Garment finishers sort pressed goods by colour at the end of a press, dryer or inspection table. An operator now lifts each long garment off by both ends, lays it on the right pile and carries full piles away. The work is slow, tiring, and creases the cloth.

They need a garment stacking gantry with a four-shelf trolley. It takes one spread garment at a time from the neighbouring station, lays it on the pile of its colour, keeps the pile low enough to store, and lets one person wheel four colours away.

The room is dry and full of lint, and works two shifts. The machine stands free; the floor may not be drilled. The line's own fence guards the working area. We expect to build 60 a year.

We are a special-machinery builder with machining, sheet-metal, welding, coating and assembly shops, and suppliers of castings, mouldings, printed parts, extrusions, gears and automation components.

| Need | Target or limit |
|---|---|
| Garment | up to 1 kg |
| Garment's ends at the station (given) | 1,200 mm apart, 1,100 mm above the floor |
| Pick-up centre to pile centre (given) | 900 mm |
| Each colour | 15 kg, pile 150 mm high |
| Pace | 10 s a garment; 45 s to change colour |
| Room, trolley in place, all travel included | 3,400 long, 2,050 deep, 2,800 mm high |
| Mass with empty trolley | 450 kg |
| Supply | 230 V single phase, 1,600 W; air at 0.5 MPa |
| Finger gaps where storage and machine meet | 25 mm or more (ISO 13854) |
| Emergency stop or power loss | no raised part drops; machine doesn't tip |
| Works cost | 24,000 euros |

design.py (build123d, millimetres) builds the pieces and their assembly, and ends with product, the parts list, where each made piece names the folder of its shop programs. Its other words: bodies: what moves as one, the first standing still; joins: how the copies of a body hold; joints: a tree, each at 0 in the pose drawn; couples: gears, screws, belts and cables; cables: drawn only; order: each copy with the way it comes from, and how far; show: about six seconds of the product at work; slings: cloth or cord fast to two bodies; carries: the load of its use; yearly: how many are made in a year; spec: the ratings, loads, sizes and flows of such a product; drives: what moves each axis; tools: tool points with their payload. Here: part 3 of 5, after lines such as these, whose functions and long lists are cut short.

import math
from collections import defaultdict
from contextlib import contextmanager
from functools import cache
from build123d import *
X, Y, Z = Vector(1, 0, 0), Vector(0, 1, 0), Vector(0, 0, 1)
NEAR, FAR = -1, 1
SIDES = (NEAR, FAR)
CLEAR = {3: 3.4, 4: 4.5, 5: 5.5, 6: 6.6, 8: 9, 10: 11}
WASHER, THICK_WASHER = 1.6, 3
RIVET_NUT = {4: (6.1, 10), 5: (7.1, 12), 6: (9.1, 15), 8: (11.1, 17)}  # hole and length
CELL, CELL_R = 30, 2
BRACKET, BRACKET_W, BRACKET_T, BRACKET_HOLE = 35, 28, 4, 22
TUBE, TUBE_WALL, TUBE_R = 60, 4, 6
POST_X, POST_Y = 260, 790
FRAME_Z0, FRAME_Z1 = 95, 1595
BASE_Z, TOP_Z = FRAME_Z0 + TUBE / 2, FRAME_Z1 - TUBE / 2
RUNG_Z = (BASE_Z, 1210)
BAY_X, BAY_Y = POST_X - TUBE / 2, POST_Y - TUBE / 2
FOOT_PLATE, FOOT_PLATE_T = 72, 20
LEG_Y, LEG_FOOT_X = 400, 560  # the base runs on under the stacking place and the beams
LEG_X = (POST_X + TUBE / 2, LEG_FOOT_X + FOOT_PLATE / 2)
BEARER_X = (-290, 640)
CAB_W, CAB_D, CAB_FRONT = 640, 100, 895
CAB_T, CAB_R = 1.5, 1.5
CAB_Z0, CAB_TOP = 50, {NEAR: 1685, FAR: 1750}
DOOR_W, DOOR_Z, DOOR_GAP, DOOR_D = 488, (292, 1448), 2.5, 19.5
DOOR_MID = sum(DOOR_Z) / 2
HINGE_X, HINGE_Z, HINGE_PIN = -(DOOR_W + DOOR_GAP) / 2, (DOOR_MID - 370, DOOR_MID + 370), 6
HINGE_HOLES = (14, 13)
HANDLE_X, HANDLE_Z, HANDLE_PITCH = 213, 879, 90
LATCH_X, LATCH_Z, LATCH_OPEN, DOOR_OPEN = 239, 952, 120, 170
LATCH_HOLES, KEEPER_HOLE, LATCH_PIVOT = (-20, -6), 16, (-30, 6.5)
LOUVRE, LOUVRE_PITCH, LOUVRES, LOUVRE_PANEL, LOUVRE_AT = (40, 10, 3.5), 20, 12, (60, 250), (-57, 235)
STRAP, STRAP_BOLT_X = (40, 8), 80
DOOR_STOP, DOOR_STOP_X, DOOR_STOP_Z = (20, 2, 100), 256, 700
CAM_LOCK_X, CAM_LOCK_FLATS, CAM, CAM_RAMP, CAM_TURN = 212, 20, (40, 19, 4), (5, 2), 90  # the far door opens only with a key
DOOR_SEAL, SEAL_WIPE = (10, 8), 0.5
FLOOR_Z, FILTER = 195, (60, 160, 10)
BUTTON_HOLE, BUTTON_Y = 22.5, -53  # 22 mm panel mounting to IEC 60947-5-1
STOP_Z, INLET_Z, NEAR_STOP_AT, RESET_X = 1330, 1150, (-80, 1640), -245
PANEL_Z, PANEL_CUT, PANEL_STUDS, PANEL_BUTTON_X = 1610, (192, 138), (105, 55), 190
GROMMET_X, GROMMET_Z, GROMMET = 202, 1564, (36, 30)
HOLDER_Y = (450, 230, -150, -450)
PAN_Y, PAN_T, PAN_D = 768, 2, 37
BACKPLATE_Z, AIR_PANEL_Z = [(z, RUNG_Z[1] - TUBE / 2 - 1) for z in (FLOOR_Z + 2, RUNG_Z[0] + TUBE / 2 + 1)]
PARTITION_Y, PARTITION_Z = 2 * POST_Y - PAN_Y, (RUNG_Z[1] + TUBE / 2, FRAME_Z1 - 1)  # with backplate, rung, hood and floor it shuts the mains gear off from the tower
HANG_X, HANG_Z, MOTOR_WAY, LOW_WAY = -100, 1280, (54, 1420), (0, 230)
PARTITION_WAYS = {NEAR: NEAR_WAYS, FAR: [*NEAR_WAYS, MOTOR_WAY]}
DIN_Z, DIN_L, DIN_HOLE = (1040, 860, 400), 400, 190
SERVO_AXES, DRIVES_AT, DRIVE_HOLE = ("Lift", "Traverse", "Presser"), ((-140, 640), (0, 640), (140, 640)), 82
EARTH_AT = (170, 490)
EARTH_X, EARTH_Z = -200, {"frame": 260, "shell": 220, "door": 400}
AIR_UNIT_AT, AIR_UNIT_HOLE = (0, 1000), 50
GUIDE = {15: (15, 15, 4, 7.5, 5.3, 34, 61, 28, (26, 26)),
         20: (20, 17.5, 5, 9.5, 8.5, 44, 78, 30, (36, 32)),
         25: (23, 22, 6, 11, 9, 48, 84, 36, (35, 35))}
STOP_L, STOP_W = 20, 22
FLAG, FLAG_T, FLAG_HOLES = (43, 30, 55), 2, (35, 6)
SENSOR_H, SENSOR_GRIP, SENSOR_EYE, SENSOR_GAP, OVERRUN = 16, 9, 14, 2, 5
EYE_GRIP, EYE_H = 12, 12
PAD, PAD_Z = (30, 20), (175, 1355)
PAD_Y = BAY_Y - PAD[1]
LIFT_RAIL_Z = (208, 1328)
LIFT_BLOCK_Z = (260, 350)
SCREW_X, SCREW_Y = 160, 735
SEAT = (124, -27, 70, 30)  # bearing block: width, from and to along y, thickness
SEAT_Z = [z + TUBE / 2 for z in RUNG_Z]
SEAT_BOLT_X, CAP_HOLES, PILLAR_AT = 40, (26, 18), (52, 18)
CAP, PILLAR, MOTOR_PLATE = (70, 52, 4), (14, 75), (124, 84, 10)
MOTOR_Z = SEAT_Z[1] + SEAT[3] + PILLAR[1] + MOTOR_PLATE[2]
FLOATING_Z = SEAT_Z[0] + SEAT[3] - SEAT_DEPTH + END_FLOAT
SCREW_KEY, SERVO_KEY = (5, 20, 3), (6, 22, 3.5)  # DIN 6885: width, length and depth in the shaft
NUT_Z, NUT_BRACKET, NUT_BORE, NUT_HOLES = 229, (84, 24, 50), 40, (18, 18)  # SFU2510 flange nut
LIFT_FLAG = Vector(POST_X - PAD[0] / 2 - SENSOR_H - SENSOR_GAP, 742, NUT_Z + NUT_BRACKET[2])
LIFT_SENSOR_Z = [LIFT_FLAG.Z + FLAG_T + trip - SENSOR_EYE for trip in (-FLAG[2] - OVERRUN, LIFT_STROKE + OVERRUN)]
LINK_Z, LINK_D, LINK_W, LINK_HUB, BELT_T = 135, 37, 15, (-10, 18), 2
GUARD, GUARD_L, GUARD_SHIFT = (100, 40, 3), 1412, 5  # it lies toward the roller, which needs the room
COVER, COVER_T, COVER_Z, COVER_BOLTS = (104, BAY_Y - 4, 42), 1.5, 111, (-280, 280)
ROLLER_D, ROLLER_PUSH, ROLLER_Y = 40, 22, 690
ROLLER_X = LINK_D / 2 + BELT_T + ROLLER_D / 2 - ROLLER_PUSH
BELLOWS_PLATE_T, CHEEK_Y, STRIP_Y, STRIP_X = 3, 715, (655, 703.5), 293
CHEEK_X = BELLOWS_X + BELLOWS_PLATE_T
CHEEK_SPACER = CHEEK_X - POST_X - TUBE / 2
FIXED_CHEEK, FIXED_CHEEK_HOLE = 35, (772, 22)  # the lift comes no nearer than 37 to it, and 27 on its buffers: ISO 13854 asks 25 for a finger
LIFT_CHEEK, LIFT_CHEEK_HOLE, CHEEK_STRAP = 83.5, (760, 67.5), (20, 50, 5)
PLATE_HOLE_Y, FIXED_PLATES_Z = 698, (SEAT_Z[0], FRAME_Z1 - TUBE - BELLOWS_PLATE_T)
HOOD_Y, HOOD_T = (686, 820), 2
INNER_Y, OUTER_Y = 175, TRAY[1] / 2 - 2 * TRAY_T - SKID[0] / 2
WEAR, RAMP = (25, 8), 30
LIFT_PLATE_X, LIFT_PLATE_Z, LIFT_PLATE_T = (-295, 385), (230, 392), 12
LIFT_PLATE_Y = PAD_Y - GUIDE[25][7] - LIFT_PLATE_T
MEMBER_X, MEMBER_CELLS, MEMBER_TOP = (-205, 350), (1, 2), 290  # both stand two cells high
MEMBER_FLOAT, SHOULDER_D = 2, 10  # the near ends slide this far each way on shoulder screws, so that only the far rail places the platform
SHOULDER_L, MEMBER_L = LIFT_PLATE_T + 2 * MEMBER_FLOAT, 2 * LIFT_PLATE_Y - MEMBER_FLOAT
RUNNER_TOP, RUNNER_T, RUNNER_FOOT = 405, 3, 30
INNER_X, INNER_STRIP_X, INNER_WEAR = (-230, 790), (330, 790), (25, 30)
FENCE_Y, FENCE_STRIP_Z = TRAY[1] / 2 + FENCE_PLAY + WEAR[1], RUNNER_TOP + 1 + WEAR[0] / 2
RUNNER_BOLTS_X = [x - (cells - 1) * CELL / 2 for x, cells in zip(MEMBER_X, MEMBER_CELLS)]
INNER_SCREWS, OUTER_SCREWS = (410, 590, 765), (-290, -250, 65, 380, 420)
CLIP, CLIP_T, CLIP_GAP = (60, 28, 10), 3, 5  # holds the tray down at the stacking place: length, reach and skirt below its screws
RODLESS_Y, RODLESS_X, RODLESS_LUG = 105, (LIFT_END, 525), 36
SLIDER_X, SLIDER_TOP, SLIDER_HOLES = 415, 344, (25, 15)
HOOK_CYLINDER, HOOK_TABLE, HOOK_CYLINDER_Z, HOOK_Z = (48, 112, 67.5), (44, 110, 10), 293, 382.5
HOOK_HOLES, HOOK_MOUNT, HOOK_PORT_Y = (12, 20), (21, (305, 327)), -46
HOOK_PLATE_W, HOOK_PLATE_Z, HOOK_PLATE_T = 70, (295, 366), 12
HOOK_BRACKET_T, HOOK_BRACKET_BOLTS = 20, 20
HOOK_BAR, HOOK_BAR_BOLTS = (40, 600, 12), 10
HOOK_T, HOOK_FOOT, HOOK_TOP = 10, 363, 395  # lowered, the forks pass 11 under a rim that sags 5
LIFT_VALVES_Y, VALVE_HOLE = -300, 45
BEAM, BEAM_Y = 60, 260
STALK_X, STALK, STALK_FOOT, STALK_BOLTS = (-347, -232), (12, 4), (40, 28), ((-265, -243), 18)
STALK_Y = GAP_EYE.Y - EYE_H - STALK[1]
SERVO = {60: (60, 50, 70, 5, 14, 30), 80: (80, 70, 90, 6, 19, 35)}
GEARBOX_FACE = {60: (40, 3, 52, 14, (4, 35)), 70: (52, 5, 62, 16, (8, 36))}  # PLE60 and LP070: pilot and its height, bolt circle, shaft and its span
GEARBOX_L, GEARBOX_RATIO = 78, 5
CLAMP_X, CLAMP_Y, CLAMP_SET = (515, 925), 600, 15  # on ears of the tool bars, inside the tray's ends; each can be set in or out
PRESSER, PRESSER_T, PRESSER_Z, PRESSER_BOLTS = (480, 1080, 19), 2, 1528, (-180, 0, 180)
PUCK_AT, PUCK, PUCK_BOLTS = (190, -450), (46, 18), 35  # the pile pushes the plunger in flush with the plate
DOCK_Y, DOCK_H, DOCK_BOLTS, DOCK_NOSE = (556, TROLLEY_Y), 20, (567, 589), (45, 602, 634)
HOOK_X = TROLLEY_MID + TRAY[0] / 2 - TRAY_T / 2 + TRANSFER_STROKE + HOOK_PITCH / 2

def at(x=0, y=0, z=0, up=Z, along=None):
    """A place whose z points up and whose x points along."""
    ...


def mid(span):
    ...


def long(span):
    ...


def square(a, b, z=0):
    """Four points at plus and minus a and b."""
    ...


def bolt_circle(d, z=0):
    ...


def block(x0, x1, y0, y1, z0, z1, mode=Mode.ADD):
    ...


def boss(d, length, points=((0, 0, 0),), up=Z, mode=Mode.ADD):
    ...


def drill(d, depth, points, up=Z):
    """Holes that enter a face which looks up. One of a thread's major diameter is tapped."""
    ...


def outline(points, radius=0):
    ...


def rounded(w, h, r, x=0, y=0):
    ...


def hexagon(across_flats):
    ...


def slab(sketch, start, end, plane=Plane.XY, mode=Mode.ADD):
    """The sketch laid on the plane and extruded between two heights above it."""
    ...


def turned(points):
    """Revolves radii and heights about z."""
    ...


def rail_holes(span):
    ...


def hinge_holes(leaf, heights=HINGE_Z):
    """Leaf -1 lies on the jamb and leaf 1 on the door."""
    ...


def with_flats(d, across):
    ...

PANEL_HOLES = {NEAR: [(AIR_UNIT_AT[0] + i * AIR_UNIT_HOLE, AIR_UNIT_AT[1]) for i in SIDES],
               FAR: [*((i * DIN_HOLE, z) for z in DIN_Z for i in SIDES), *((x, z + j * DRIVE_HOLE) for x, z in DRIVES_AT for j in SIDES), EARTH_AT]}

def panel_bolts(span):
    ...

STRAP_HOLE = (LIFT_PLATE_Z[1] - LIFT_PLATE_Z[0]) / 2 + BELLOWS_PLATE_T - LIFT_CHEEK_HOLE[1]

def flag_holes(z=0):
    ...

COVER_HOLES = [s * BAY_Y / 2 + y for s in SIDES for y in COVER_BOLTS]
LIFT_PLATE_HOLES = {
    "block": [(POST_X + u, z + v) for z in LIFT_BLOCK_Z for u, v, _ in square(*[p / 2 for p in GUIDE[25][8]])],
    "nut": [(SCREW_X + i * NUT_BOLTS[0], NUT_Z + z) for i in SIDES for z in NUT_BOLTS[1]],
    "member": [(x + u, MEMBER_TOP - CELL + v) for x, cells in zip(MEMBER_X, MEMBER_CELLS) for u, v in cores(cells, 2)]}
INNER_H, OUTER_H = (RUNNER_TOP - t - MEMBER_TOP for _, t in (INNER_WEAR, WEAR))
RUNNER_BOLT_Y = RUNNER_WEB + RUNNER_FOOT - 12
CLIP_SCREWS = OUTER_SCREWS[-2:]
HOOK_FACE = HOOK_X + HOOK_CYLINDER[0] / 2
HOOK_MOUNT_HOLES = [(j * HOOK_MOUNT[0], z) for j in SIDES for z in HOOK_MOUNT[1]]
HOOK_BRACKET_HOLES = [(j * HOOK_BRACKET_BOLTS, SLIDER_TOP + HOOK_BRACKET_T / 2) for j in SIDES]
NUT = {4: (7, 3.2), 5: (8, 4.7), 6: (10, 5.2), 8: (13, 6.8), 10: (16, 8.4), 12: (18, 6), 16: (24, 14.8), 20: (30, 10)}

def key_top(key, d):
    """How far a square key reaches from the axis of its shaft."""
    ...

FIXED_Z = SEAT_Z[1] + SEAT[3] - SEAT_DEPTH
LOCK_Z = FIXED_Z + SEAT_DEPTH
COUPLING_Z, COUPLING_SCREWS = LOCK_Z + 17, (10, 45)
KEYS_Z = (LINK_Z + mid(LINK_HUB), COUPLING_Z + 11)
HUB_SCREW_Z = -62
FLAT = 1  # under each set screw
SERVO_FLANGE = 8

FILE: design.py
def hinge_leaf(side, knuckles):
    """The pin lies along y; z = 0 is the sheet."""
    slab(rounded(17, 42, 3, side * 14), 0, 4)
    for y0, y1 in knuckles:
        boss(10, y1 - y0, [(0, y0, HINGE_PIN)], Y)
        block(0, side * 7, y0, y1, 1.5, 4)
    drill(CLEAR[5], 4, [(side * HINGE_HOLES[0], j * HINGE_HOLES[1], 4) for j in SIDES])


@cache
def make_jamb_leaf():
    with BuildPart() as leaf:
        hinge_leaf(-1, [(-19, -8), (8, 19)])
        boss(4, 38, [(0, -19, HINGE_PIN)], Y)
    return leaf.part


@cache
def make_door_leaf():
    with BuildPart() as leaf:
        hinge_leaf(1, [(-7.9, 7.9)])
        drill(4.08, 20, [(0, 10, HINGE_PIN)], Y)
    return leaf.part


@cache
def make_door_handle():
    half = [(HANDLE_PITCH / 2 - 9, 0), (HANDLE_PITCH / 2 + 10, 0), (HANDLE_PITCH / 2 + 10, 16), (HANDLE_PITCH / 2 - 4, 34)]
    inside = [(HANDLE_PITCH / 2 - 9, 0), (HANDLE_PITCH / 2 - 13, 26)]
    holes = [(0, j * HANDLE_PITCH / 2, 34) for j in SIDES]
    with BuildPart() as handle:
        slab(outline([*half, *((-u, v) for u, v in half[::-1]), (-inside[1][0], inside[1][1]), inside[1]], 2), -10, 10, Plane.YZ)
        drill(CLEAR[6], 34, holes)
        drill(11, 28, holes)
    return handle.part


@cache
def make_latch_base():
    """The latch pulls along x; z = 0 is the face that it is screwed to."""
    x, z = LATCH_PIVOT
    with BuildPart() as base:
        slab(rounded(38, 14, 2, -17), 0, 2)
        block(x - 4, x + 4, -4.4, 4.4, 0, z + 3)
        boss(3, 18, [(x, -9, z)], Y)
        drill(CLEAR[4], 2, [(u, 0, 2) for u in LATCH_HOLES])
    return base.part


@cache
def make_latch_lever():
    x, z = LATCH_PIVOT
    with BuildPart() as lever:
        slab(outline([(x - 3, z - 2.5), (31, z - 2.5), (31, z + 1), (10, z + 1), (0, z + 5), (x - 3, z + 2.5)]), -8.5, 8.5, Plane.XZ)
        block(x - 5, 26.4, -4.5, 4.5, 0, 20, Mode.SUBTRACT)
        drill(3.06, 20, [(x, 10, z)], Y)
    return lever.part


@cache
def make_latch_keeper(hole):
    """Its plate reaches from the hook to the screw."""
    span = (min(hole - 6, 18), max(hole + 6, 28))
    with BuildPart() as keeper:
        slab(rounded(long(span), 18, 2, mid(span)), 0, 2)
        block(22.5, 26, -4, 4, 0, 9)
        drill(CLEAR[4], 2, [(hole, 0, 2)])
    return keeper.part


CAM_DEPTH = DOOR_D + DOOR_STOP[1]


@cache
def make_lock_housing():
    """A quarter-turn lock in a 22.5 hole with two flats; z = 0 is the door's face."""
    with BuildPart() as housing:
        turned([(0, 0), (14, 0), (14, 3), (12.5, 5), (0, 5)])
        slab(with_flats(22, CAM_LOCK_FLATS), -CAM_DEPTH, 0)
        drill(12.1, CAM_DEPTH + 5, [(0, 0, 5)])
        drill(17, 9, [(0, 0, 5)])
    return housing.part


@cache
def make_lock_spindle():
    """One square takes the key, and the other the cam."""
    with BuildPart() as spindle:
        turned([(0, -CAM_DEPTH - 0.05), (6, -CAM_DEPTH - 0.05), (6, -3.95), (8.4, -3.95), (8.4, -2), (0, -2)])
        slab(rounded(8, 8, 1), -CAM_DEPTH - CAM[2], 4)
    return spindle.part


@cache
def make_lock_cam():
    """Lies behind the door stop; its sloping edges draw the door in."""
    (reach, width, t), (run, rise), face = CAM, CAM_RAMP, -CAM_DEPTH - 0.05
    half = [(width / 2, -CAM_DEPTH - t), (width / 2, face - rise), (width / 2 - run, face)]
    with BuildPart() as cam:
        slab(rounded(reach + width / 2, width, 6, (reach - width / 2) / 2), -CAM_DEPTH - t, face)
        slab(outline([*half, *((-u, v) for u, v in half[::-1])]), -width, reach, Plane.YZ, Mode.INTERSECT)
        slab(rounded(8, 8, 1), -CAM_DEPTH - t, 0, mode=Mode.SUBTRACT)
    return cam.part


@cache
def make_door_seal(length):
    """Lies along x; its edge at y = 0 wipes the door's flange."""
    width, t = DOOR_SEAL
    with BuildPart() as seal:
        block(-length / 2, length / 2, 0, width, 0, t)
    return seal.part


@cache
def make_filter_mat():
    width, height, t = FILTER
    with BuildPart() as mat:
        block(-width / 2, width / 2, -height / 2, height / 2, 0, t)
    return mat.part


# ---------------------------------------------------------------- controls and sensors

DIN_H = 7.5


@cache
def make_din_rail():
    """TS 35 x 7.5 to EN 60715."""
    half = [(13.5, 0), (13.5, DIN_H - 1), (17.5, DIN_H - 1), (17.5, DIN_H), (12.5, DIN_H), (12.5, 1)]
    with BuildPart() as rail:
        slab(outline([*half, *((-u, v) for u, v in half[::-1])]), -DIN_L / 2, DIN_L / 2, Plane.YZ)
        drill(CLEAR[4], 1, [(i * DIN_HOLE, 0, 1) for i in SIDES])
    return rail.part


@cache
def make_din_module(width, height, depth, poles):
    """Snaps over the rail's edges; its terminals lie in a row on its top and its bottom."""
    half = [(17.5, DIN_H), (17.5, DIN_H - 1), (16.9, DIN_H - 1), (17.9, 3), (height / 2, 3), (height / 2, depth - 16), (height / 2 - 14, depth - 16), (height / 2 - 14, depth)]
    with BuildPart() as module:
        slab(outline([*half, *((-u, v) for u, v in half[::-1])]), -width / 2, width / 2, Plane.YZ)
        for j in SIDES:
            drill(3.5, 3, [(width * ((k + 0.5) / poles - 0.5), j * height / 2, 30) for k in range(poles)], Y * j)
    return module.part


DRIVE_PLUGS = {"motor": (-38, 78, 70), "encoder": (-16, 78, 70), "control": (6, 78, 70), "mains": (-20, -78, 70), "safety": (6, -78, 70)}


@cache
def make_servo_drive():
    with BuildPart() as drive:
        block(-50, 50, -DRIVE_HOLE - 8, DRIVE_HOLE + 8, 0, 3)
        block(-50, 22, -72, 72, 3, 100)
        with Locations((37, 0, 3)), GridLocations(6, 1, 5, 1):
            Box(2, 144, 90, align=(Align.CENTER, Align.CENTER, Align.MIN))
        for x, y, z in DRIVE_PLUGS.values():
            block(x - 8, x + 8, y * 0.9, y, z - 12, z + 12)
        drill(CLEAR[4], 3, [(0, j * DRIVE_HOLE, 3) for j in SIDES])
    return drive.part


@cache
def make_touch_panel():
    width, height = PANEL_CUT
    with BuildPart() as panel:
        slab(rounded(width + 32, height + 14, 5), 0, 6)
        boss(4, 8, square(*PANEL_STUDS), -Z)
        slab(rounded(width - 1, height - 1, 2), -32, 0)
        slab(rounded(155, 87, 1), 5, 6, mode=Mode.SUBTRACT)
    return panel.part


def panel_barrel(crown):
    """The front of a 22 mm panel fitting, with its M22 barrel."""
    turned([(0, -14), (11, -14), (11, 0), *crown])


@cache
def make_stop_button():
    with BuildPart() as button:
        panel_barrel([(15, 0), (15, 9), (10, 9), (10, 15), (20, 17), (20, 23), (14, 27), (0, 28)])
    return button.part


@cache
def make_reset_button():
    with BuildPart() as button:
        panel_barrel([(15, 0), (15, 10), (11, 10), (11, 12), (0, 12)])
    return button.part


@cache
def make_main_switch():
    with BuildPart() as switch:
        panel_barrel([(24, 0), (24, 6), (15, 8), (15, 14), (0, 14)])
        slab(rounded(9, 40, 4), 8, 28)
    return switch.part


@cache
def make_inlet(bore):
    with BuildPart() as inlet:
        panel_barrel([(14, 0), (14, 6), (10, 6), (10, 20), (7, 24), (0, 24)])
        drill(bore, 38, [(0, 0, 24)])
    return inlet.part


@cache
def make_contact_block():
    with BuildPart() as contacts:
        boss(28, 14)
        slab(rounded(28, 28, 3), 14, 42)
        drill(22, 14, [(0, 0, 0)], -Z)
    return contacts.part


@cache
def make_inlet_nut():
    with BuildPart() as nut:
        slab(hexagon(27), 0, 6)
        drill(22, 6, [(0, 0, 6)])
    return nut.part


@cache
def make_grommet():
    r, bore = GROMMET[0] / 2, GROMMET[1] / 2
    with BuildPart() as grommet:
        turned([(bore, -2), (r + 0.7, -2), (r + 0.7, 0), (r, 0), (r, HOOD_T), (r + 3, HOOD_T), (r + 3, HOOD_T + 2), (bore, HOOD_T + 2)])
    return grommet.part


@cache
def make_beacon_base():
    with BuildPart() as base:
        turned([(0, -16), (3, -16), (3, 0), (24, 0), (24, 32), (0, 32)])
    return base.part


@cache
def make_beacon_lens():
    with BuildPart() as lens:
        turned([(22, 0), (24, 0), (24, 38), (22, 40), (0, 40), (0, 38), (22, 38)])
    return lens.part


@cache
def make_cable_holder():
    """A ring on a stalk; z = 0 sticks to the tube."""
    reach = BAY_X - GROMMET_X
    with BuildPart() as holder:
        slab(rounded(28, 28, 3), 0, 3)
        block(-5, 5, -3, 3, 0, reach)
        boss(30, 10, [(-5, 0, reach)], X)
        drill(26, 10, [(5, 0, reach)], X)
    return holder.part


@cache
def make_proximity_switch():
    with BuildPart() as switch:
        slab(rounded(32, 17, 2, 6), 0, SENSOR_H)
        drill(CLEAR[5], SENSOR_H, [(0, 0, SENSOR_H)])
        drill(9.5, SENSOR_H - SENSOR_GRIP, [(0, 0, SENSOR_H)])
    return switch.part


@cache
def make_photocell():
    with BuildPart() as cell:
        slab(rounded(20, 20, 1.5), 0, 18)
        boss(8, 1, [(0, -10, EYE_H)], -Y)
        drill(CLEAR[4], 18, [(0, 0, 18)])
        drill(7.5, 18 - EYE_GRIP, [(0, 0, 18)])
    return cell.part


@cache
def make_pile_sensor():
    """The housing stands on the presser plate, at z = 0."""
    d, stroke = PUCK
    with BuildPart() as sensor:
        slab(rounded(2 * PUCK_BOLTS + 12, 16, 6), 0, 8)
        boss(d + 10, stroke + 8)
        drill(d + 0.2, 2, [(0, 0, 0)], -Z)
        boss(d + 4.2, stroke + 3, [(0, 0, 2)], mode=Mode.SUBTRACT)
        drill(4, 8, [(i * PUCK_BOLTS, 0, 0) for i in SIDES], -Z)
    return sensor.part


@cache
def make_pile_plunger():
    r, face = PUCK[0] / 2, -PUCK[1] - PRESSER_T
    with BuildPart() as plunger:
        turned([(0, face), (r - 3, face), (r, face + 3), (r, 2), (r + 2, 2), (r + 2, 5), (0, 5)])
    return plunger.part


@cache
def make_pile(height, phase):
    """A loose heap of garments on a tray, in flat facets"""
    rows = []
    for k in range(25):
        y = CLAMP_Y * (k / 12 - 1)
        fullness = (1 - (y / (CLAMP_Y + 6)) ** 4) ** 0.6
        half, shift = 110 + 125 * fullness + 12 * math.sin(1.7 * k + phase), 12 * math.sin(0.8 * k + 2 * phase)
        folds = lambda u: 0.84 + 0.09 * math.sin(9 * u + 1.3 * k + phase) + 0.07 * math.sin(14 * u - 2.1 * k + 3 * phase)
        rows.append([(shift + half * u, y, height * fullness * folds(u) * (1 - u * u) ** 0.7) for u in (n / 7 - 1 for n in range(15))])
    facets = [rows[0], rows[-1], [row[0] for row in rows] + [row[-1] for row in rows[::-1]]]
    for a, b in zip(rows, rows[1:]):
        facets += [corners for n in range(14) for corners in ((a[n], a[n + 1], b[n + 1]), (a[n], b[n + 1], b[n]))]
    with BuildPart() as pile:
        add(Solid(Shell([Face(Wire.make_polygon(corners)) for corners in facets])))
    return pile.part

# ---------------------------------------------------------------- where each copy goes, and in which order
# Every screw on the lift, the carriage, a drive or a turning shaft goes in with medium thread locker.

places, bodies, joins, order = defaultdict(list), {"frame": []}, [], []
open_steps, profiles, screw_sizes = [order], {}, set()


def copy(piece, place, body="frame"):
    places[piece].append(place)
    name = f"{piece}-{len(places[piece])}"
    bodies.setdefault(body, []).append(name)
    return name


def axis_of(place, way=Z):
    return Vector((Location((0, 0, 0), place.orientation) * Pos(way)).position)


def fit(copies, way=None, travel=100, **words):
    """A step of the order: the copies come from that side."""
    if way is not None:
        words.update({"from": [round(v, 4) for v in way.normalized()], "travel": travel})
    open_steps[-1].append({"put": list(copies), **words})
    return copies


def put(piece, place, body="frame", way=None, travel=100, **words):
    return fit([copy(piece, place, body)], way, travel, **words)[0]


@contextmanager
def aside(name, way=None, travel=100, **words):
    """What is put inside this is built on the bench, then fitted as one."""
    steps = []
    open_steps[-1].append({"group": name, "steps": steps})
    open_steps.append(steps)
    yield steps
    open_steps.pop()
    fit(["@" + name], way, travel, **words)


def join(a, b, how):
    joins.append([a, b, how])


def put_all(piece, base, points, up, body, travel):
    """Copies that all come along their own z."""
    spots = [base * at(*p, up=up) for p in points]
    return fit([copy(piece, spot, body) for spot in spots], axis_of(spots[0]), travel)


def screws(head, d, length, points, up=Z, body="frame", base=Location(), room=8):
    screw_sizes.add((head, d, length))
    return put_all(f"{head} screw M{d}x{length}", base, points, up, body, length + room)


def nuts(d, points, up=Z, body="frame", base=Location()):
    return put_all(f"Nut M{d}", base, points, up, body, 25)


def washers(piece, points, up=Z, body="frame", base=Location()):
    return put_all(piece, base, points, up, body, 15)


def rivet_nuts(host, d, points, up=Z, body="frame"):
    for nut in put_all(f"Rivet nut M{d}", Location(), points, up, body, RIVET_NUT[d][1] + 5):
        join(nut, host, "crimp")


def clinch_nuts(host, d, points, up=-Z, body="frame", base=Location()):
    for nut in put_all(f"Clinch nut M{d}", base, points, up, body, 10):
        join(nut, host, "press")


def earth_stud(host, place, body="frame"):
    """Masked while its host is coated."""
    join(put("Earth stud", place, body, axis_of(place), 15), host, "weld")
    washers("Earth lug", [(0, 0, 1)], Z, body, place)
    washers("Toothed washer M4", [(0, 0, 2)], Z, body, place)
    nuts(4, [(0, 0, 2.5)], Z, body, place)


def put_profile(piece, place, length, body, way=None, travel=100, **words):
    """A profile goes on with the nuts that were slid into its slots."""
    name = copy(piece, place, body)
    with aside(name + " with its nuts", way, travel, **words) as steps:
        fit([name])
    profiles[name] = axis_of(place), length, body, steps
    return name


def slot_screws(host, head, d, length, points, up, grip, body=None, room=8):
    """Screws through grip into slot nuts; the points lie on the host profile's face."""
    along, reach, own, steps = profiles[host]
    if len(steps) == 1:
        steps.append({"put": [], "from": [round(v, 4) for v in along], "travel": reach})
    steps[1]["put"] += [copy(f"Slot nut M{d}", at(*p, up=up, along=along), own) for p in points]
    return screws(head, d, length, [Vector(p) + up * grip for p in points], up, body or own, room=room)

def corner(point, a, b, host_a, host_b, body, holes=(BRACKET_HOLE, BRACKET_HOLE)):
    """A corner bracket with one leg along a on host_a and one along b on host_b; a host that is None is a tapped plate."""
    put("Corner bracket", at(*point, up=b, along=a), body, a + b, 15)
    for leg, up, host, hole in zip((a, b), (b, a), (host_a, host_b), holes):
        spot = Vector(point) + leg * hole
        if host:
            slot_screws(host, "Button", 6, 12, [spot], up, BRACKET_T, body, room=30)
        else:
            screws("Button", 6, 12, [spot + up * BRACKET_T], up, body)


def tower(s, x=0, y=0, z=0):
    """A place on the near or far side whose +y points outward."""
    return at(x, s * y, z, along=X * s)


def side_name(s):
    return "near" if s == NEAR else "far"


PANELS = [(NEAR, AIR_PANEL_Z), (NEAR, PARTITION_Z), (FAR, BACKPLATE_Z), (FAR, PARTITION_Z)]
FEET = [*((i * POST_X, s * POST_Y) for s in SIDES for i in SIDES), *((LEG_FOOT_X, s * LEG_Y) for s in SIDES)]


def build_frame():
    """MIG welded in a jig. Each tower's rail pad is milled and tapped after welding, before the ties go in; the whole is powder coated."""
    posts, rungs = {}, {}
    for s in SIDES:
        with aside(f"{side_name(s)} tower", Y * s if s == FAR else None):
            posts[s, -1] = put("Post", at(-POST_X, s * POST_Y, FRAME_Z0))
            rungs[s] = [put("Rung", at(0, s * POST_Y, z, Z * s), way=X) for z in RUNG_Z]
            posts[s, 1] = put("Post", at(POST_X, s * POST_Y, FRAME_Z0, along=-X), way=X)
            joins.extend([rung, posts[s, i], "weld"] for rung in rungs[s] for i in SIDES)
            for i in SIDES:
                join(put("Foot plate", Pos(i * POST_X, s * POST_Y, FRAME_Z0 - FOOT_PLATE_T), way=-Z, travel=30), posts[s, i], "weld")
            join(put("Rail pad", tower(s, POST_X, PAD_Y, PAD_Z[0]), way=Y * -s), posts[s, 1], "weld")
        if s == NEAR:
            ties = [(i, put(piece, Pos(i * POST_X, 0, z), way=Y)) for piece, z in (("Base tube", BASE_Z), ("Top tube", TOP_Z)) for i in SIDES]
    joins.extend([tie, posts[s, i], "weld"] for i, tie in ties for s in SIDES)
    for s in SIDES:
        leg = put("Base leg", Pos(0, s * LEG_Y, BASE_Z), way=X)
        join(leg, ties[1][1], "weld")
        join(put("Foot plate", Pos(LEG_FOOT_X, s * LEG_Y, FRAME_Z0 - FOOT_PLATE_T), way=-Z, travel=30), leg, "weld")
        join(put("Tube plug", at(LEG_X[1], s * LEG_Y, BASE_Z, X), way=X, travel=20), leg, "press")
    for s in SIDES:
        bearer = put("Bearer", Pos(0, s * BEAM_Y, FRAME_Z1 + TUBE / 2), way=Z)
        joins.extend([bearer, tie, "weld"] for _, tie in ties[2:])
        for i, x in zip(SIDES, BEARER_X):
            join(put("Tube plug", at(x, s * BEAM_Y, FRAME_Z1 + TUBE / 2, X * i), way=X * i, travel=20), bearer, "press")
    for (s, i), post in posts.items():
        rivet_nuts(post, 6, [(i * BAY_X, s * POST_Y, z) for side, span in PANELS if side == s for z in panel_bolts(span)], X * -i)
        rivet_nuts(post, 5, [(i * (POST_X + TUBE / 2), s * FIXED_CHEEK_HOLE[0], z + FIXED_CHEEK_HOLE[1]) for z in FIXED_PLATES_Z], X * i)
    for s in SIDES:
        for rung, z in zip(rungs[s], SEAT_Z):
            rivet_nuts(rung, 8, [(SCREW_X + i * SEAT_BOLT_X, s * POST_Y, z) for i in SIDES])
    for (i, base), (_, top) in zip(ties, ties[2:]):
        rivet_nuts(base, 5, [(i * POST_X, s * PLATE_HOLE_Y, SEAT_Z[0]) for s in SIDES])
        rivet_nuts(top, 5, [(i * POST_X, s * PLATE_HOLE_Y, FRAME_Z1 - TUBE) for s in SIDES], -Z)
        rivet_nuts(top, 6, [(i * POST_X, s * CHEEK_Y, FRAME_Z1) for s in SIDES])
        for holder in fit([copy("Cable holder", at(i * BAY_X, y, GROMMET_Z, X * -i)) for y in HOLDER_Y], X * -i, 20):
            join(holder, top, "glue")
    rivet_nuts(ties[0][1], 6, [(-POST_X - TUBE / 2, s * y, BASE_Z) for s in SIDES for y in DOCK_BOLTS], -X)
    rivet_nuts(ties[2][1], 5, [(x, STALK_Y + STALK_BOLTS[1], FRAME_Z1) for x in STALK_BOLTS[0]])
    earth_stud(posts[FAR, -1], at(-POST_X, POST_Y + TUBE / 2, EARTH_Z["frame"], Y))
    for k, (x, y) in enumerate(FEET, 1):
        with aside(f"foot {k}", -Z, 60):
            put("Foot", Pos(x, y, 0))
            put("Nut M16", Pos(x, y, FRAME_Z0 - FOOT_PLATE_T - NUT[16][1]), way=Z, travel=60)


def build_guide(size, rail, blocks, span, place, stations, body, block_body, host=None):
    """A rail with a screw in each hole; its blocks are slid on from the end."""
    _, height, d, _, deep = GUIDE[size][:5]
    up, along = axis_of(place), axis_of(place, X)
    put(rail, place, body, up, 40)
    points = [place.position + along * (x - span[0]) for x in rail_holes(span)]
    if host:
        slot_screws(host, "Cap", d, 16, points, up, height - deep)
    else:
        screws("Cap", d, 25, [p + up * (height - deep) for p in points], up, body, room=15)
    return [put(blocks, place * Pos(x - span[0], 0, 0), block_body, along, span[1] - x + 50) for x in stations]


def bearing(name, place, inner_body, outer_body, way, travel=40):
    return fit([copy(f"{name} inner ring", place, inner_body), copy(f"{name} outer ring", place, outer_body)], way, travel)


def servo(name, frame, place, body, rotor_body):
    """A servo with its four flange screws."""
    _, _, pcd, d, _, shaft = SERVO[frame]
    parts = fit([copy(f"{name} servo", place, body), copy(f"{name} servo shaft", place, rotor_body)], -axis_of(place), shaft + 20)
    screws("Cap", d, 16, bolt_circle(pcd, -SERVO_FLANGE), -Z, body, place)
    return parts


def gear_motor(name, gearbox, frame, place, wall, body, output_body, rotor_body):
    """A gearbox on a plate of that thickness, with its servo behind it."""
    parts = [copy(gearbox, place, body), copy(f"{gearbox} output", place, output_body), copy(f"{gearbox} input", place, rotor_body)]
    fit(parts, -axis_of(place), 60)
    screws("Button", 5, 20, bolt_circle(GEARBOX_FACE[frame][2], wall), Z, body, place)
    servo(name, 60, place * Pos(0, 0, -GEARBOX_L), body, rotor_body)
    screws("Set", 5, 6, [(0, 13 - FLAT, HUB_SCREW_Z)], Y, rotor_body, place, room=25)


def lift_sensor_place(z):
    return at(POST_X - PAD[0] / 2, PAD_Y + PAD[1] / 2, z, -X, Z)


def build_lift_drive(s):
    turning, inward = f"{side_name(s)} screw", Y * -s
    axis = tower(s, SCREW_X, SCREW_Y)
    rail = at(POST_X, s * PAD_Y, LIFT_RAIL_Z[0], inward, Z)
    build_guide(25, "Lift rail", "Lift guide block", LIFT_RAIL_Z, rail, LIFT_BLOCK_Z, "frame", "lift")
    for x in (-STOP_L / 2, long(LIFT_RAIL_Z) + STOP_L / 2):
        put("Rail stop", rail * Pos(x, 0, 0), way=inward, travel=30)
        screws("Cap", 5, 20, [(x, 0, 9)], base=rail)
    for z in LIFT_SENSOR_Z if s == FAR else ():
        put("Proximity switch", lift_sensor_place(z), way=-X, travel=30)
        screws("Cap", 5, 16, [(0, 0, SENSOR_GRIP)], base=lift_sensor_place(z), room=20)
    for z in SEAT_Z:
        put("Bearing block", axis * Pos(0, 0, z), way=Z, travel=80)
        screws("Cap", 8, 45, [(i * SEAT_BOLT_X, POST_Y - SCREW_Y, z + SEAT[3]) for i in SIDES], base=axis)
        if z == SEAT_Z[0]:
            with aside(turning, path=[[0, 0, 70], list(inward * 120)]):
                screw = fit([copy("Ball screw", axis, turning), copy("Ball nut", axis * Pos(0, 0, NUT_Z), "lift")])[0]
                put("Nut bracket", axis * Pos(0, 0, NUT_Z), "lift", Z, 1150)
                screws("Cap", 6, 25, square(*NUT_HOLES, NUT_Z - 12), -Z, "lift", axis)
                if s == FAR:
                    put("Switch flag", Pos(LIFT_FLAG), "lift", Z, 20)
                    screws("Button", 4, 8, flag_holes(FLAG_T), Z, "lift", Pos(LIFT_FLAG))
                join(bearing("Floating bearing", axis * Pos(0, 0, FLOATING_Z), turning, "frame", -Z, 70)[0], screw, "press")
    for z in (FIXED_Z, FIXED_Z + 12):
        join(bearing("Thrust bearing", axis * Pos(0, 0, z), turning, "frame", Z, 80)[0], screw, "press")
    put("Bearing cap", axis * Pos(0, 0, LOCK_Z), way=Z, travel=60)
    screws("Cap", 5, 12, square(*CAP_HOLES, LOCK_Z + CAP[2]), base=axis)
    put("Lock nut", axis * Pos(0, 0, LOCK_Z), turning, Z, 60)
    put("Shaft key", axis * Pos(0, 0, KEYS_Z[0]), turning, inward, 15)
    put("Link pulley", axis * at(0, 0, LINK_Z, along=-X), turning, -Z, 45)
    washers("End washer", [(0, 0, LINK_Z + LINK_HUB[0])], -Z, turning, axis)
    screws("Cap", 5, 16, [(0, 0, LINK_Z + LINK_HUB[0] - THICK_WASHER)], -Z, turning, axis)
    if s == FAR:
        put("Shaft key", axis * Pos(0, 0, KEYS_Z[1]), turning, inward, 15)
        put("Coupling", axis * Pos(0, 0, COUPLING_Z), turning, Z, 40)
        put_all("Motor pillar", axis, square(*PILLAR_AT, LOCK_Z), Z, "frame", 30)
        put("Motor plate", axis * Pos(0, 0, MOTOR_Z - MOTOR_PLATE[2]), way=Z, travel=30)
        screws("Cap", 6, 100, square(*PILLAR_AT, MOTOR_Z), base=axis)
        servo("Lift", 80, at(SCREW_X, SCREW_Y, MOTOR_Z, -Z), "frame", turning)
        tops = (key_top(SCREW_KEY, 14), key_top(SERVO_KEY, SERVO[80][4]))  # the keys carry the torque; these screws only keep the hubs in place
        screws("Set", 5, 8, [(0, -top - 8, COUPLING_Z + z) for top, z in zip(tops, COUPLING_SCREWS)], -Y, turning, axis, room=30)


def build_lift():
    t, leg = BELLOWS_PLATE_T, SCREW_X + GUARD_SHIFT - GUARD[0] / 2
    put("Link belt", at(SCREW_X, 0, LINK_Z, along=Y), in_place="wound")
    with aside("belt guard", Z, 60):
        guard = put("Belt guard", at(SCREW_X + GUARD_SHIFT, 0, SEAT_Z[0], -Z, Y))
        clinch_nuts(guard, 5, [(SCREW_X, s * PLATE_HOLE_Y, SEAT_Z[0] - GUARD[2]) for s in SIDES])
        clinch_nuts(guard, 4, [(leg + GUARD[2], y, LINK_Z) for y in COVER_HOLES], X)
    plates = {}
    for s in SIDES:
        inward, hole = Y * -s, s * PLATE_HOLE_Y
        plates[s, "foot"] = put("Bellows foot plate", tower(s, z=FIXED_PLATES_Z[0]), path=[[0, 0, 15], list(inward * 140)])
        screws("Button", 5, 16, [(i * POST_X, hole, SEAT_Z[0] + t) for i in SIDES])
        screws("Button", 5, 8, [(SCREW_X, hole, SEAT_Z[0] + t)])
        plates[s, "head"] = put("Bellows head plate", tower(s, z=FIXED_PLATES_Z[1]), path=[list(inward * 140), [0, 0, -100]])
        screws("Button", 5, 16, [(i * POST_X, hole, FIXED_PLATES_Z[1]) for i in SIDES], -Z)
        for i in SIDES:
            spots = [Vector(i * (POST_X + TUBE / 2), s * FIXED_CHEEK_HOLE[0], z + FIXED_CHEEK_HOLE[1]) for z in FIXED_PLATES_Z]
            fit([copy("Cheek spacer", at(*p, up=X * i)) for p in spots], Z, 30)
            screws("Button", 5, 40, [p + X * i * (CHEEK_SPACER + t) for p in spots], X * i)
        with aside(f"{side_name(s)} lift plate", inward, 150):
            put("Lift plate", at(0, s * (LIFT_PLATE_Y + LIFT_PLATE_T / 2) + LIFT_PLATE_T / 2, 0, -Y), "lift")
            for j, z in zip(SIDES, LIFT_PLATE_Z):
                plates[s, j] = put("Bellows plate", at(0, 0, z + j * t, Z * -j, X * -j * s), "lift", Z * j, 80)
                screws("Button", 5, 12, [(i * POST_X, hole, z + j * t) for i in SIDES], Z * j, "lift")
            for i in SIDES:
                strap = at(i * CHEEK_X, s * LIFT_CHEEK_HOLE[0], mid(LIFT_PLATE_Z), X * i, Z)
                put("Cheek strap", strap, "lift", X * -i, 20)
                screws("Button", 5, 8, [(j * STRAP_HOLE, 0, t) for j in SIDES], Z, "lift", strap)
        screws("Cap", 6, 20, [(x, s * LIFT_PLATE_Y, z) for x, z in LIFT_PLATE_HOLES["block"]], inward, "lift")
        screws("Cap", 8, 30, [(x, s * LIFT_PLATE_Y, z) for x, z in LIFT_PLATE_HOLES["nut"]], inward, "lift")
    stud = Pos(SCREW_X + ROLLER_X, ROLLER_Y, SEAT_Z[0] - GUARD[2])
    fit([copy("Belt roller stud", stud), copy("Belt roller", stud * Pos(0, 0, -24.9), "belt roller")], -Z, 60)
    washers("Thick washer M6", [(0, 0, GUARD[2] + t)], base=stud)
    nuts(6, [(0, 0, GUARD[2] + t + THICK_WASHER)], base=stud)
    fit([copy("Belt cover", Pos(leg - COVER_T + COVER[0] / 2, s * BAY_Y / 2, COVER_Z)) for s in SIDES], -Z, 60)
    screws("Button", 4, 8, [(leg - COVER_T, y, LINK_Z) for y in COVER_HOLES], -X)
    members = [put_profile(piece, at(x, MEMBER_FLOAT / 2, MEMBER_TOP - CELL, Y, along), MEMBER_L, "lift", X * i, 200)
               for piece, x, along, i in zip(("Left member", "Right member"), MEMBER_X, (Z, X), SIDES)]
    ends = lambda y: [(x, y, z) for x, z in LIFT_PLATE_HOLES["member"]]
    washers("Washer M8", ends(LIFT_PLATE_Y + LIFT_PLATE_T), Y, "lift")
    screws("Button", 8, 30, ends(LIFT_PLATE_Y + LIFT_PLATE_T + WASHER), Y, "lift")
    put_all("Shoulder screw", Location(), ends(MEMBER_FLOAT - LIFT_PLATE_Y), -Y, "lift", 40)
    return plates, members


def build_bellows(plates):
    for s in SIDES:
        put("Upper bellows", tower(s, z=LIFT_PLATE_Z[1] + BELLOWS_PLATE_T), way=Y * -s, travel=150)
        put("Lower bellows", tower(s, z=SEAT_Z[0] + BELLOWS_PLATE_T), way=Y * -s, travel=150)
        for piece, ends in (("Upper bellows", (1, "head")), ("Lower bellows", (-1, "foot"))):
            joins.extend([f"{piece}-{len(places[piece])}", plates[s, end], "glue"] for end in ends)  # hook-and-loop tape, which peels off for service


def build_runner(kind, place, height, strip_t, holes, screw_l):
    clinch_nuts(put(f"{kind} runner", place, "lift"), 5, [(x, 0, height - RUNNER_T) for x in holes], -Z, "lift", place)
    put(f"{kind} strip", place * Pos(0, 0, height), "lift", Z, 50)
    screws("Sunk", 5, screw_l, [(x, 0, height + strip_t - 0.5) for x in holes], Z, "lift", place)


def build_fence(s):
    """Its strip is screwed on from inside; the clip shares the last two screws."""
    out, wall = Y * s, FENCE_Y + RUNNER_T
    put("Outer strip", at(0, s * FENCE_Y, FENCE_STRIP_Z, -out), "lift", -out, 40)
    put("Tray clip", tower(s, mid(CLIP_SCREWS), wall, FENCE_STRIP_Z), "lift", out, 40)
    for holes, length, nut in ((OUTER_SCREWS[:-2], 16, wall), (CLIP_SCREWS, 20, wall + CLIP_T)):
        screws("Sunk", 5, length, [(x, s * (FENCE_Y - WEAR[1] + 0.5), FENCE_STRIP_Z) for x in holes], -out, "lift")
        nuts(5, [(x, s * nut, FENCE_STRIP_Z) for x in holes], out, "lift")


def build_hook():
    put("Hook bracket", Pos(0, 0, SLIDER_TOP), "slider")
    plate = at(HOOK_FACE + HOOK_PLATE_T, 0, 0, -X, -Y)
    put("Hook plate", plate, "slider", -X, 30)
    screws("Sunk", 8, 35, [(*p, HOOK_PLATE_T) for p in HOOK_BRACKET_HOLES], Z, "slider", plate)
    fit([copy("Hook cylinder", Pos(HOOK_X, 0, HOOK_CYLINDER_Z), "slider"), copy("Hook cylinder table", Pos(HOOK_X, 0, HOOK_Z), "hook")], -X, 40)
    screws("Cap", 8, 25, [(*p, 0) for p in HOOK_MOUNT_HOLES], -Z, "slider", plate)
    bar = Pos(HOOK_X, 0, HOOK_Z)
    put("Hook bar", bar, "hook", Z, 30)
    screws("Sunk", 5, 20, square(*HOOK_HOLES, HOOK_BAR[2] - 0.5), Z, "hook", bar)
    for s in SIDES:
        end = s * HOOK_BAR[1] / 2
        put("Hook", at(HOOK_X, end + (s + 1) * HOOK_T / 2, 0, -Y), "hook", Y * s, 30)
        screws("Cap", 6, 25, [(i * HOOK_BAR_BOLTS, end + s * HOOK_T, HOOK_BAR[2] / 2) for i in SIDES], Y * s, "hook", bar)


def build_transfer(members):
    for s in SIDES:
        inner = Pos(0, s * INNER_Y, MEMBER_TOP)
        outer = Pos(0, -OUTER_Y, MEMBER_TOP) if s == NEAR else at(sum(RUNNER_BOLTS_X), OUTER_Y, MEMBER_TOP, along=-X)
        with aside(f"{side_name(s)} inner runner", Z):
            build_runner("Inner", inner, INNER_H, INNER_WEAR[1], INNER_SCREWS, 35)
        with aside(f"{side_name(s)} outer runner", Z):
            build_runner("Outer", outer, OUTER_H, WEAR[1], OUTER_SCREWS, 14)
            build_fence(s)
        for member, x in zip(members, RUNNER_BOLTS_X):
            slot_screws(member, "Cap", 6, 10, [(x, (place * Pos(0, RUNNER_BOLT_Y, 0)).position.Y, MEMBER_TOP) for place in (inner, outer)], Z, RUNNER_T)
    fit([copy("Rodless cylinder", Pos(0, RODLESS_Y, MEMBER_TOP), "lift"), copy("Rodless slider", Pos(SLIDER_X, RODLESS_Y, MEMBER_TOP), "slider")], Z, 130)
    for member, x in zip(members, RUNNER_BOLTS_X):
        slot_screws(member, "Button", 6, 16, [(x, RODLESS_Y + j * RODLESS_LUG, MEMBER_TOP) for j in SIDES], Z, 8)
    valves = at(RUNNER_BOLTS_X[1], LIFT_VALVES_Y, MEMBER_TOP, along=Y)
    put("Lift valves", valves, "lift", Z)
    slot_screws(members[1], "Cap", 5, 20, [(valves * Pos(i * VALVE_HOLE, 0, 0)).position for i in SIDES], Z, 12)
    with aside("hook", Z, 130):
        build_hook()
    screws("Cap", 5, 30, square(*SLIDER_HOLES, HOOK_BRACKET_T), Z, "slider", Pos(SLIDER_X, RODLESS_Y, SLIDER_TOP))


DIN_MODULES = {"Breaker": (0, -150, (36, 86, 72, 2)), "Safety relay": (0, -90, (45, 100, 105, 7)), "Contactor": (0, -20, (45, 78, 85, 4)),
               "Fuses": (0, 76, (24, 64, 60, 2)), "Power supply": (0, 125, (63, 124, 108, 4)), "PLC": (1, 0, (190, 90, 84, 22)), "Terminal strip": (2, 0, (250, 56, 52, 36))}


def panel_place(s):
    """x across, y up from the floor and z out of the tower."""
    return at(0, s * PAN_Y, 0, Y * s, X * -s)


def grommets(host, points, up):
    for p in points:
        join(put("Grommet", at(*p, up=up), way=up, travel=20), host, "snap")


def build_panels():
    for s, piece in zip(SIDES, ("Air panel", "Backplate")):
        with aside(piece.lower(), Y * s):
            panel = put(piece, panel_place(s))
            clinch_nuts(panel, 4, [(*p, 0) for p in PANEL_HOLES[s]], base=panel_place(s))
            if s == FAR:
                grommets(panel, [(LOW_WAY[0], PAN_Y, LOW_WAY[1])], Y)
    for s, piece in zip(SIDES, ("Near partition", "Partition")):
        with aside(piece.lower(), Y * s):
            panel = put(piece, at(0, s * PARTITION_Y, 0, Y * -s, X * s))
            grommets(panel, [(x, s * (PARTITION_Y - PAN_T), z) for x, z in PARTITION_WAYS[s]], Y * s)
    for s, span in PANELS:
        for i in SIDES:
            screws("Button", 6, 16, [(i * (BAY_X - PAN_T), s * POST_Y, z) for z in panel_bolts(span)], X * -i)
    face = panel_place(NEAR) * Pos(*AIR_UNIT_AT, PAN_T)
    put("Air unit", face, way=-Y)
    screws("Button", 4, 6, [(i * AIR_UNIT_HOLE, 0, 2) for i in SIDES], base=face)
    face = panel_place(FAR) * Pos(0, 0, PAN_T)
    for row, z in enumerate(DIN_Z):
        with aside(f"rail of controls {row + 1}", Y, 130):
            rail = put("DIN rail", face * Pos(0, z, 0))
            for piece, (own_row, x, _) in DIN_MODULES.items():
                for shift in ((0, 55) if piece == "Contactor" else (0,)) if own_row == row else ():
                    join(put(piece, face * Pos(x + shift, z, 0), way=Y, travel=30), rail, "snap")
        screws("Button", 4, 6, [(i * DIN_HOLE, z, 1) for i in SIDES], base=face)
    for axis, (x, z) in zip(SERVO_AXES, DRIVES_AT):
        put(f"{axis} drive", face * Pos(x, z, 0), way=Y, travel=130)
        screws("Button", 4, 8, [(x, z + j * DRIVE_HOLE, 3) for j in SIDES], base=face)
    washers("Earth lug", [(*EARTH_AT, 0)], base=face)
    washers("Toothed washer M4", [(*EARTH_AT, 1)], base=face)
    screws("Button", 4, 6, [(*EARTH_AT, 1.5)], base=face)
    for s in SIDES:
        with aside(f"{side_name(s)} hood", Z):
            grommets(put("Hood", tower(s, z=FRAME_Z1)), [(i * GROMMET_X, s * (HOOD_Y[0] + HOOD_T), GROMMET_Z) for i in SIDES], Y * -s)
        screws("Button", 6, 16, [(i * POST_X, s * CHEEK_Y, FRAME_Z1 + HOOD_T) for i in SIDES if (i, s) != (-1, NEAR)])
    beacon = Pos(-POST_X, -CHEEK_Y, FRAME_Z1 + HOOD_T)
    fit([copy("Beacon base", beacon), copy("Beacon lens", beacon * Pos(0, 0, 32))], Z, 30)


def panel_fitting(front, back, place):
    """Its back part comes in through the cabinet's open back, from below."""
    out = axis_of(place)
    put(front, place, way=out, travel=40)
    put(back, place * at(0, 0, -CAB_T, -Z), path=[list(out * -35), [0, 0, -60], [0, -math.copysign(150, place.position.Y), 0]])


def latch(place, body, lever_body):
    fit([copy("Latch base", place, body), copy("Latch lever", place, lever_body)], axis_of(place), 30)


def cabinet_place(s):
    return tower(s, y=CAB_FRONT)


def latch_place(s):
    return cabinet_place(s) * at(LATCH_X, 0, LATCH_Z, Y)


def lock_place():
    return cabinet_place(FAR) * at(CAM_LOCK_X, 0, DOOR_STOP_Z, Y)


SEAL_L = {"Side seal": long(DOOR_Z) - 2 * SEAL_WIPE, "End seal": DOOR_W - 2 * SEAL_WIPE}


def seal_far_cabinet(lower, upper, louvres):
    """Lint is kept out by a mat behind each louvre panel and a strip on each side of the door's opening."""
    cab = cabinet_place(FAR)
    for i, louvre in zip(SIDES, louvres):
        mat = cab * at(i * (CAB_W / 2 - CAB_T), LOUVRE_AT[0], LOUVRE_AT[1] + (LOUVRE_PANEL[1] - FILTER[1]) / 2, X * -i)
        join(put("Filter mat", mat, way=X * -i, travel=30), louvre, "glue")
    for piece, out, edge, host in (*(("Side seal", X * i, DOOR_W / 2, lower) for i in SIDES), *(("End seal", Z * j, long(DOOR_Z) / 2, shell) for j, shell in zip(SIDES, (lower, upper)))):
        place = cab * at(*(Vector(0, -CAB_T, DOOR_MID) + out * (edge - SEAL_WIPE)), up=-Y, along=Y.cross(out))
        join(put(piece, place, path=[[0, -10, 0], list(out * -30), [0, 60, 0]] if piece == "End seal" else [list(out * -30), [0, 60, 0]]), host, "glue")


def build_cabinet(s):
    cab, out, door = cabinet_place(s), Y * s, f"{side_name(s)} door"
    wall = lambda i, y, z: at(i * CAB_W / 2, s * (CAB_FRONT + y), z, X * i)
    with aside(f"{side_name(s)} cabinet", out, 150):
        lower = put("Lower shell", cab)
        louvres = [put("Louvre panel", cab * at(i * (CAB_W / 2 - CAB_T), *LOUVRE_AT, X * i, Y * i), way=X * i * s, travel=20) for i in SIDES]
        joins.extend([louvre, lower, "weld"] for louvre in louvres)
        upper = put(f"{side_name(s).title()} upper shell", cab, way=Z)
        join(lower, upper, "weld")  # TIG, ground flush
        back = at(0, s * (CAB_FRONT - CAB_D + CAB_T / 2) + CAB_T / 2, 0, -Y)
        join(put(f"{side_name(s).title()} back sheet", back, way=-out, travel=20), upper, "weld")
        join(put("Cabinet cap", cab * Pos(0, 0, CAB_TOP[s] - CAB_T), way=Z), upper, "weld")
        for z, host in zip(RUNG_Z[::-1], (upper, lower)):
            if s == FAR and host == lower:
                join(put("Cabinet floor", cab * Pos(0, 0, FLOOR_Z), way=-Z, travel=FLOOR_Z), lower, "weld")
            join(put("Strap", tower(s, 0, POST_Y + TUBE / 2, z), way=-Z, travel=z), host, "weld")
        join(put("Door stop", cab * at(DOOR_STOP_X, -CAM_DEPTH, DOOR_STOP_Z, along=Y), way=-out), lower, "weld")
        if s == FAR:
            earth_stud(lower, cab * at(EARTH_X, -CAB_T, EARTH_Z["shell"], -Y))
            seal_far_cabinet(lower, upper, louvres)
            with aside("far door with its earth stud", out):
                earth_stud(put("Far door", cab * at(0, 0, DOOR_MID, -Y), door), cab * at(EARTH_X, -CAB_T, EARTH_Z["door"], -Y), door)
        else:
            put("Latch keeper", latch_place(s), way=out, travel=20)
            screws("Button", 4, 8, [(KEEPER_HOLE, 0, 2)], base=latch_place(s))
            nuts(4, [(KEEPER_HOLE, 0, -CAB_T)], -Z, base=latch_place(s))
            put("Door", cab * at(0, 0, DOOR_MID, -Y), door, out)
        for z in HINGE_Z:
            pin = cab * at(HINGE_X, 0, z, Y)
            fit([copy("Jamb leaf", pin), copy("Door leaf", pin, door)], out, 20)
        for side, body in ((-1, "frame"), (1, door)):
            screws("Button", 5, 12, [(x, 4, z) for x, _, z in hinge_holes(side)], Y, body, cab)
            nuts(5, [(x, -CAB_T, z) for x, _, z in hinge_holes(side)], -Y, body, cab)
        handle = cab * at(HANDLE_X, 0, HANDLE_Z, Y)
        put("Door handle", handle, door, out, 20)
        screws("Cap", 6, 16, [(0, j * HANDLE_PITCH / 2, 6) for j in SIDES], Z, door, handle)
        nuts(6, [(0, j * HANDLE_PITCH / 2, -CAB_T) for j in SIDES], -Z, door, handle)
        panel_fitting("Air inlet" if s == NEAR else "Mains gland", "Inlet nut", wall(1, BUTTON_Y, INLET_Z))
        if s == NEAR:
            latch(latch_place(s), door, f"{door} latch")
            screws("Button", 4, 8, [(x, 0, 2) for x in LATCH_HOLES], Z, door, latch_place(s))
            nuts(4, [(x, 0, -CAB_T) for x in LATCH_HOLES], -Z, door, latch_place(s))
            panel_fitting("Stop button", "Stop contacts", wall(1, *NEAR_STOP_AT))
        else:
            fit([copy("Lock housing", lock_place(), door), copy("Lock spindle", lock_place(), f"{door} latch")], out, 40)
            put("Inlet nut", lock_place() * at(0, 0, -CAB_T, -Z), door, -out, 30)
            put("Lock cam", lock_place(), f"{door} latch", -out, 20)
            for place in (*(wall(i, BUTTON_Y, STOP_Z) for i in SIDES), cab * at(-PANEL_BUTTON_X, 0, PANEL_Z, Y)):
                panel_fitting("Stop button", "Stop contacts", place)
            panel_fitting("Reset button", "Reset contacts", cab * at(RESET_X, 0, PANEL_Z, Y))
            panel_fitting("Main switch", "Switch contacts", cab * at(PANEL_BUTTON_X, 0, PANEL_Z, Y))
            put("Touch panel", cab * at(0, 0, PANEL_Z, Y), way=out)
            nuts(4, square(*PANEL_STUDS, -CAB_T), -Z, base=cab * at(0, 0, PANEL_Z, Y))
    screws("Cap", 8, 12, [(i * STRAP_BOLT_X, s * (POST_Y + TUBE / 2 - TUBE_WALL), z) for i in SIDES for z in RUNG_Z], -out, room=190)
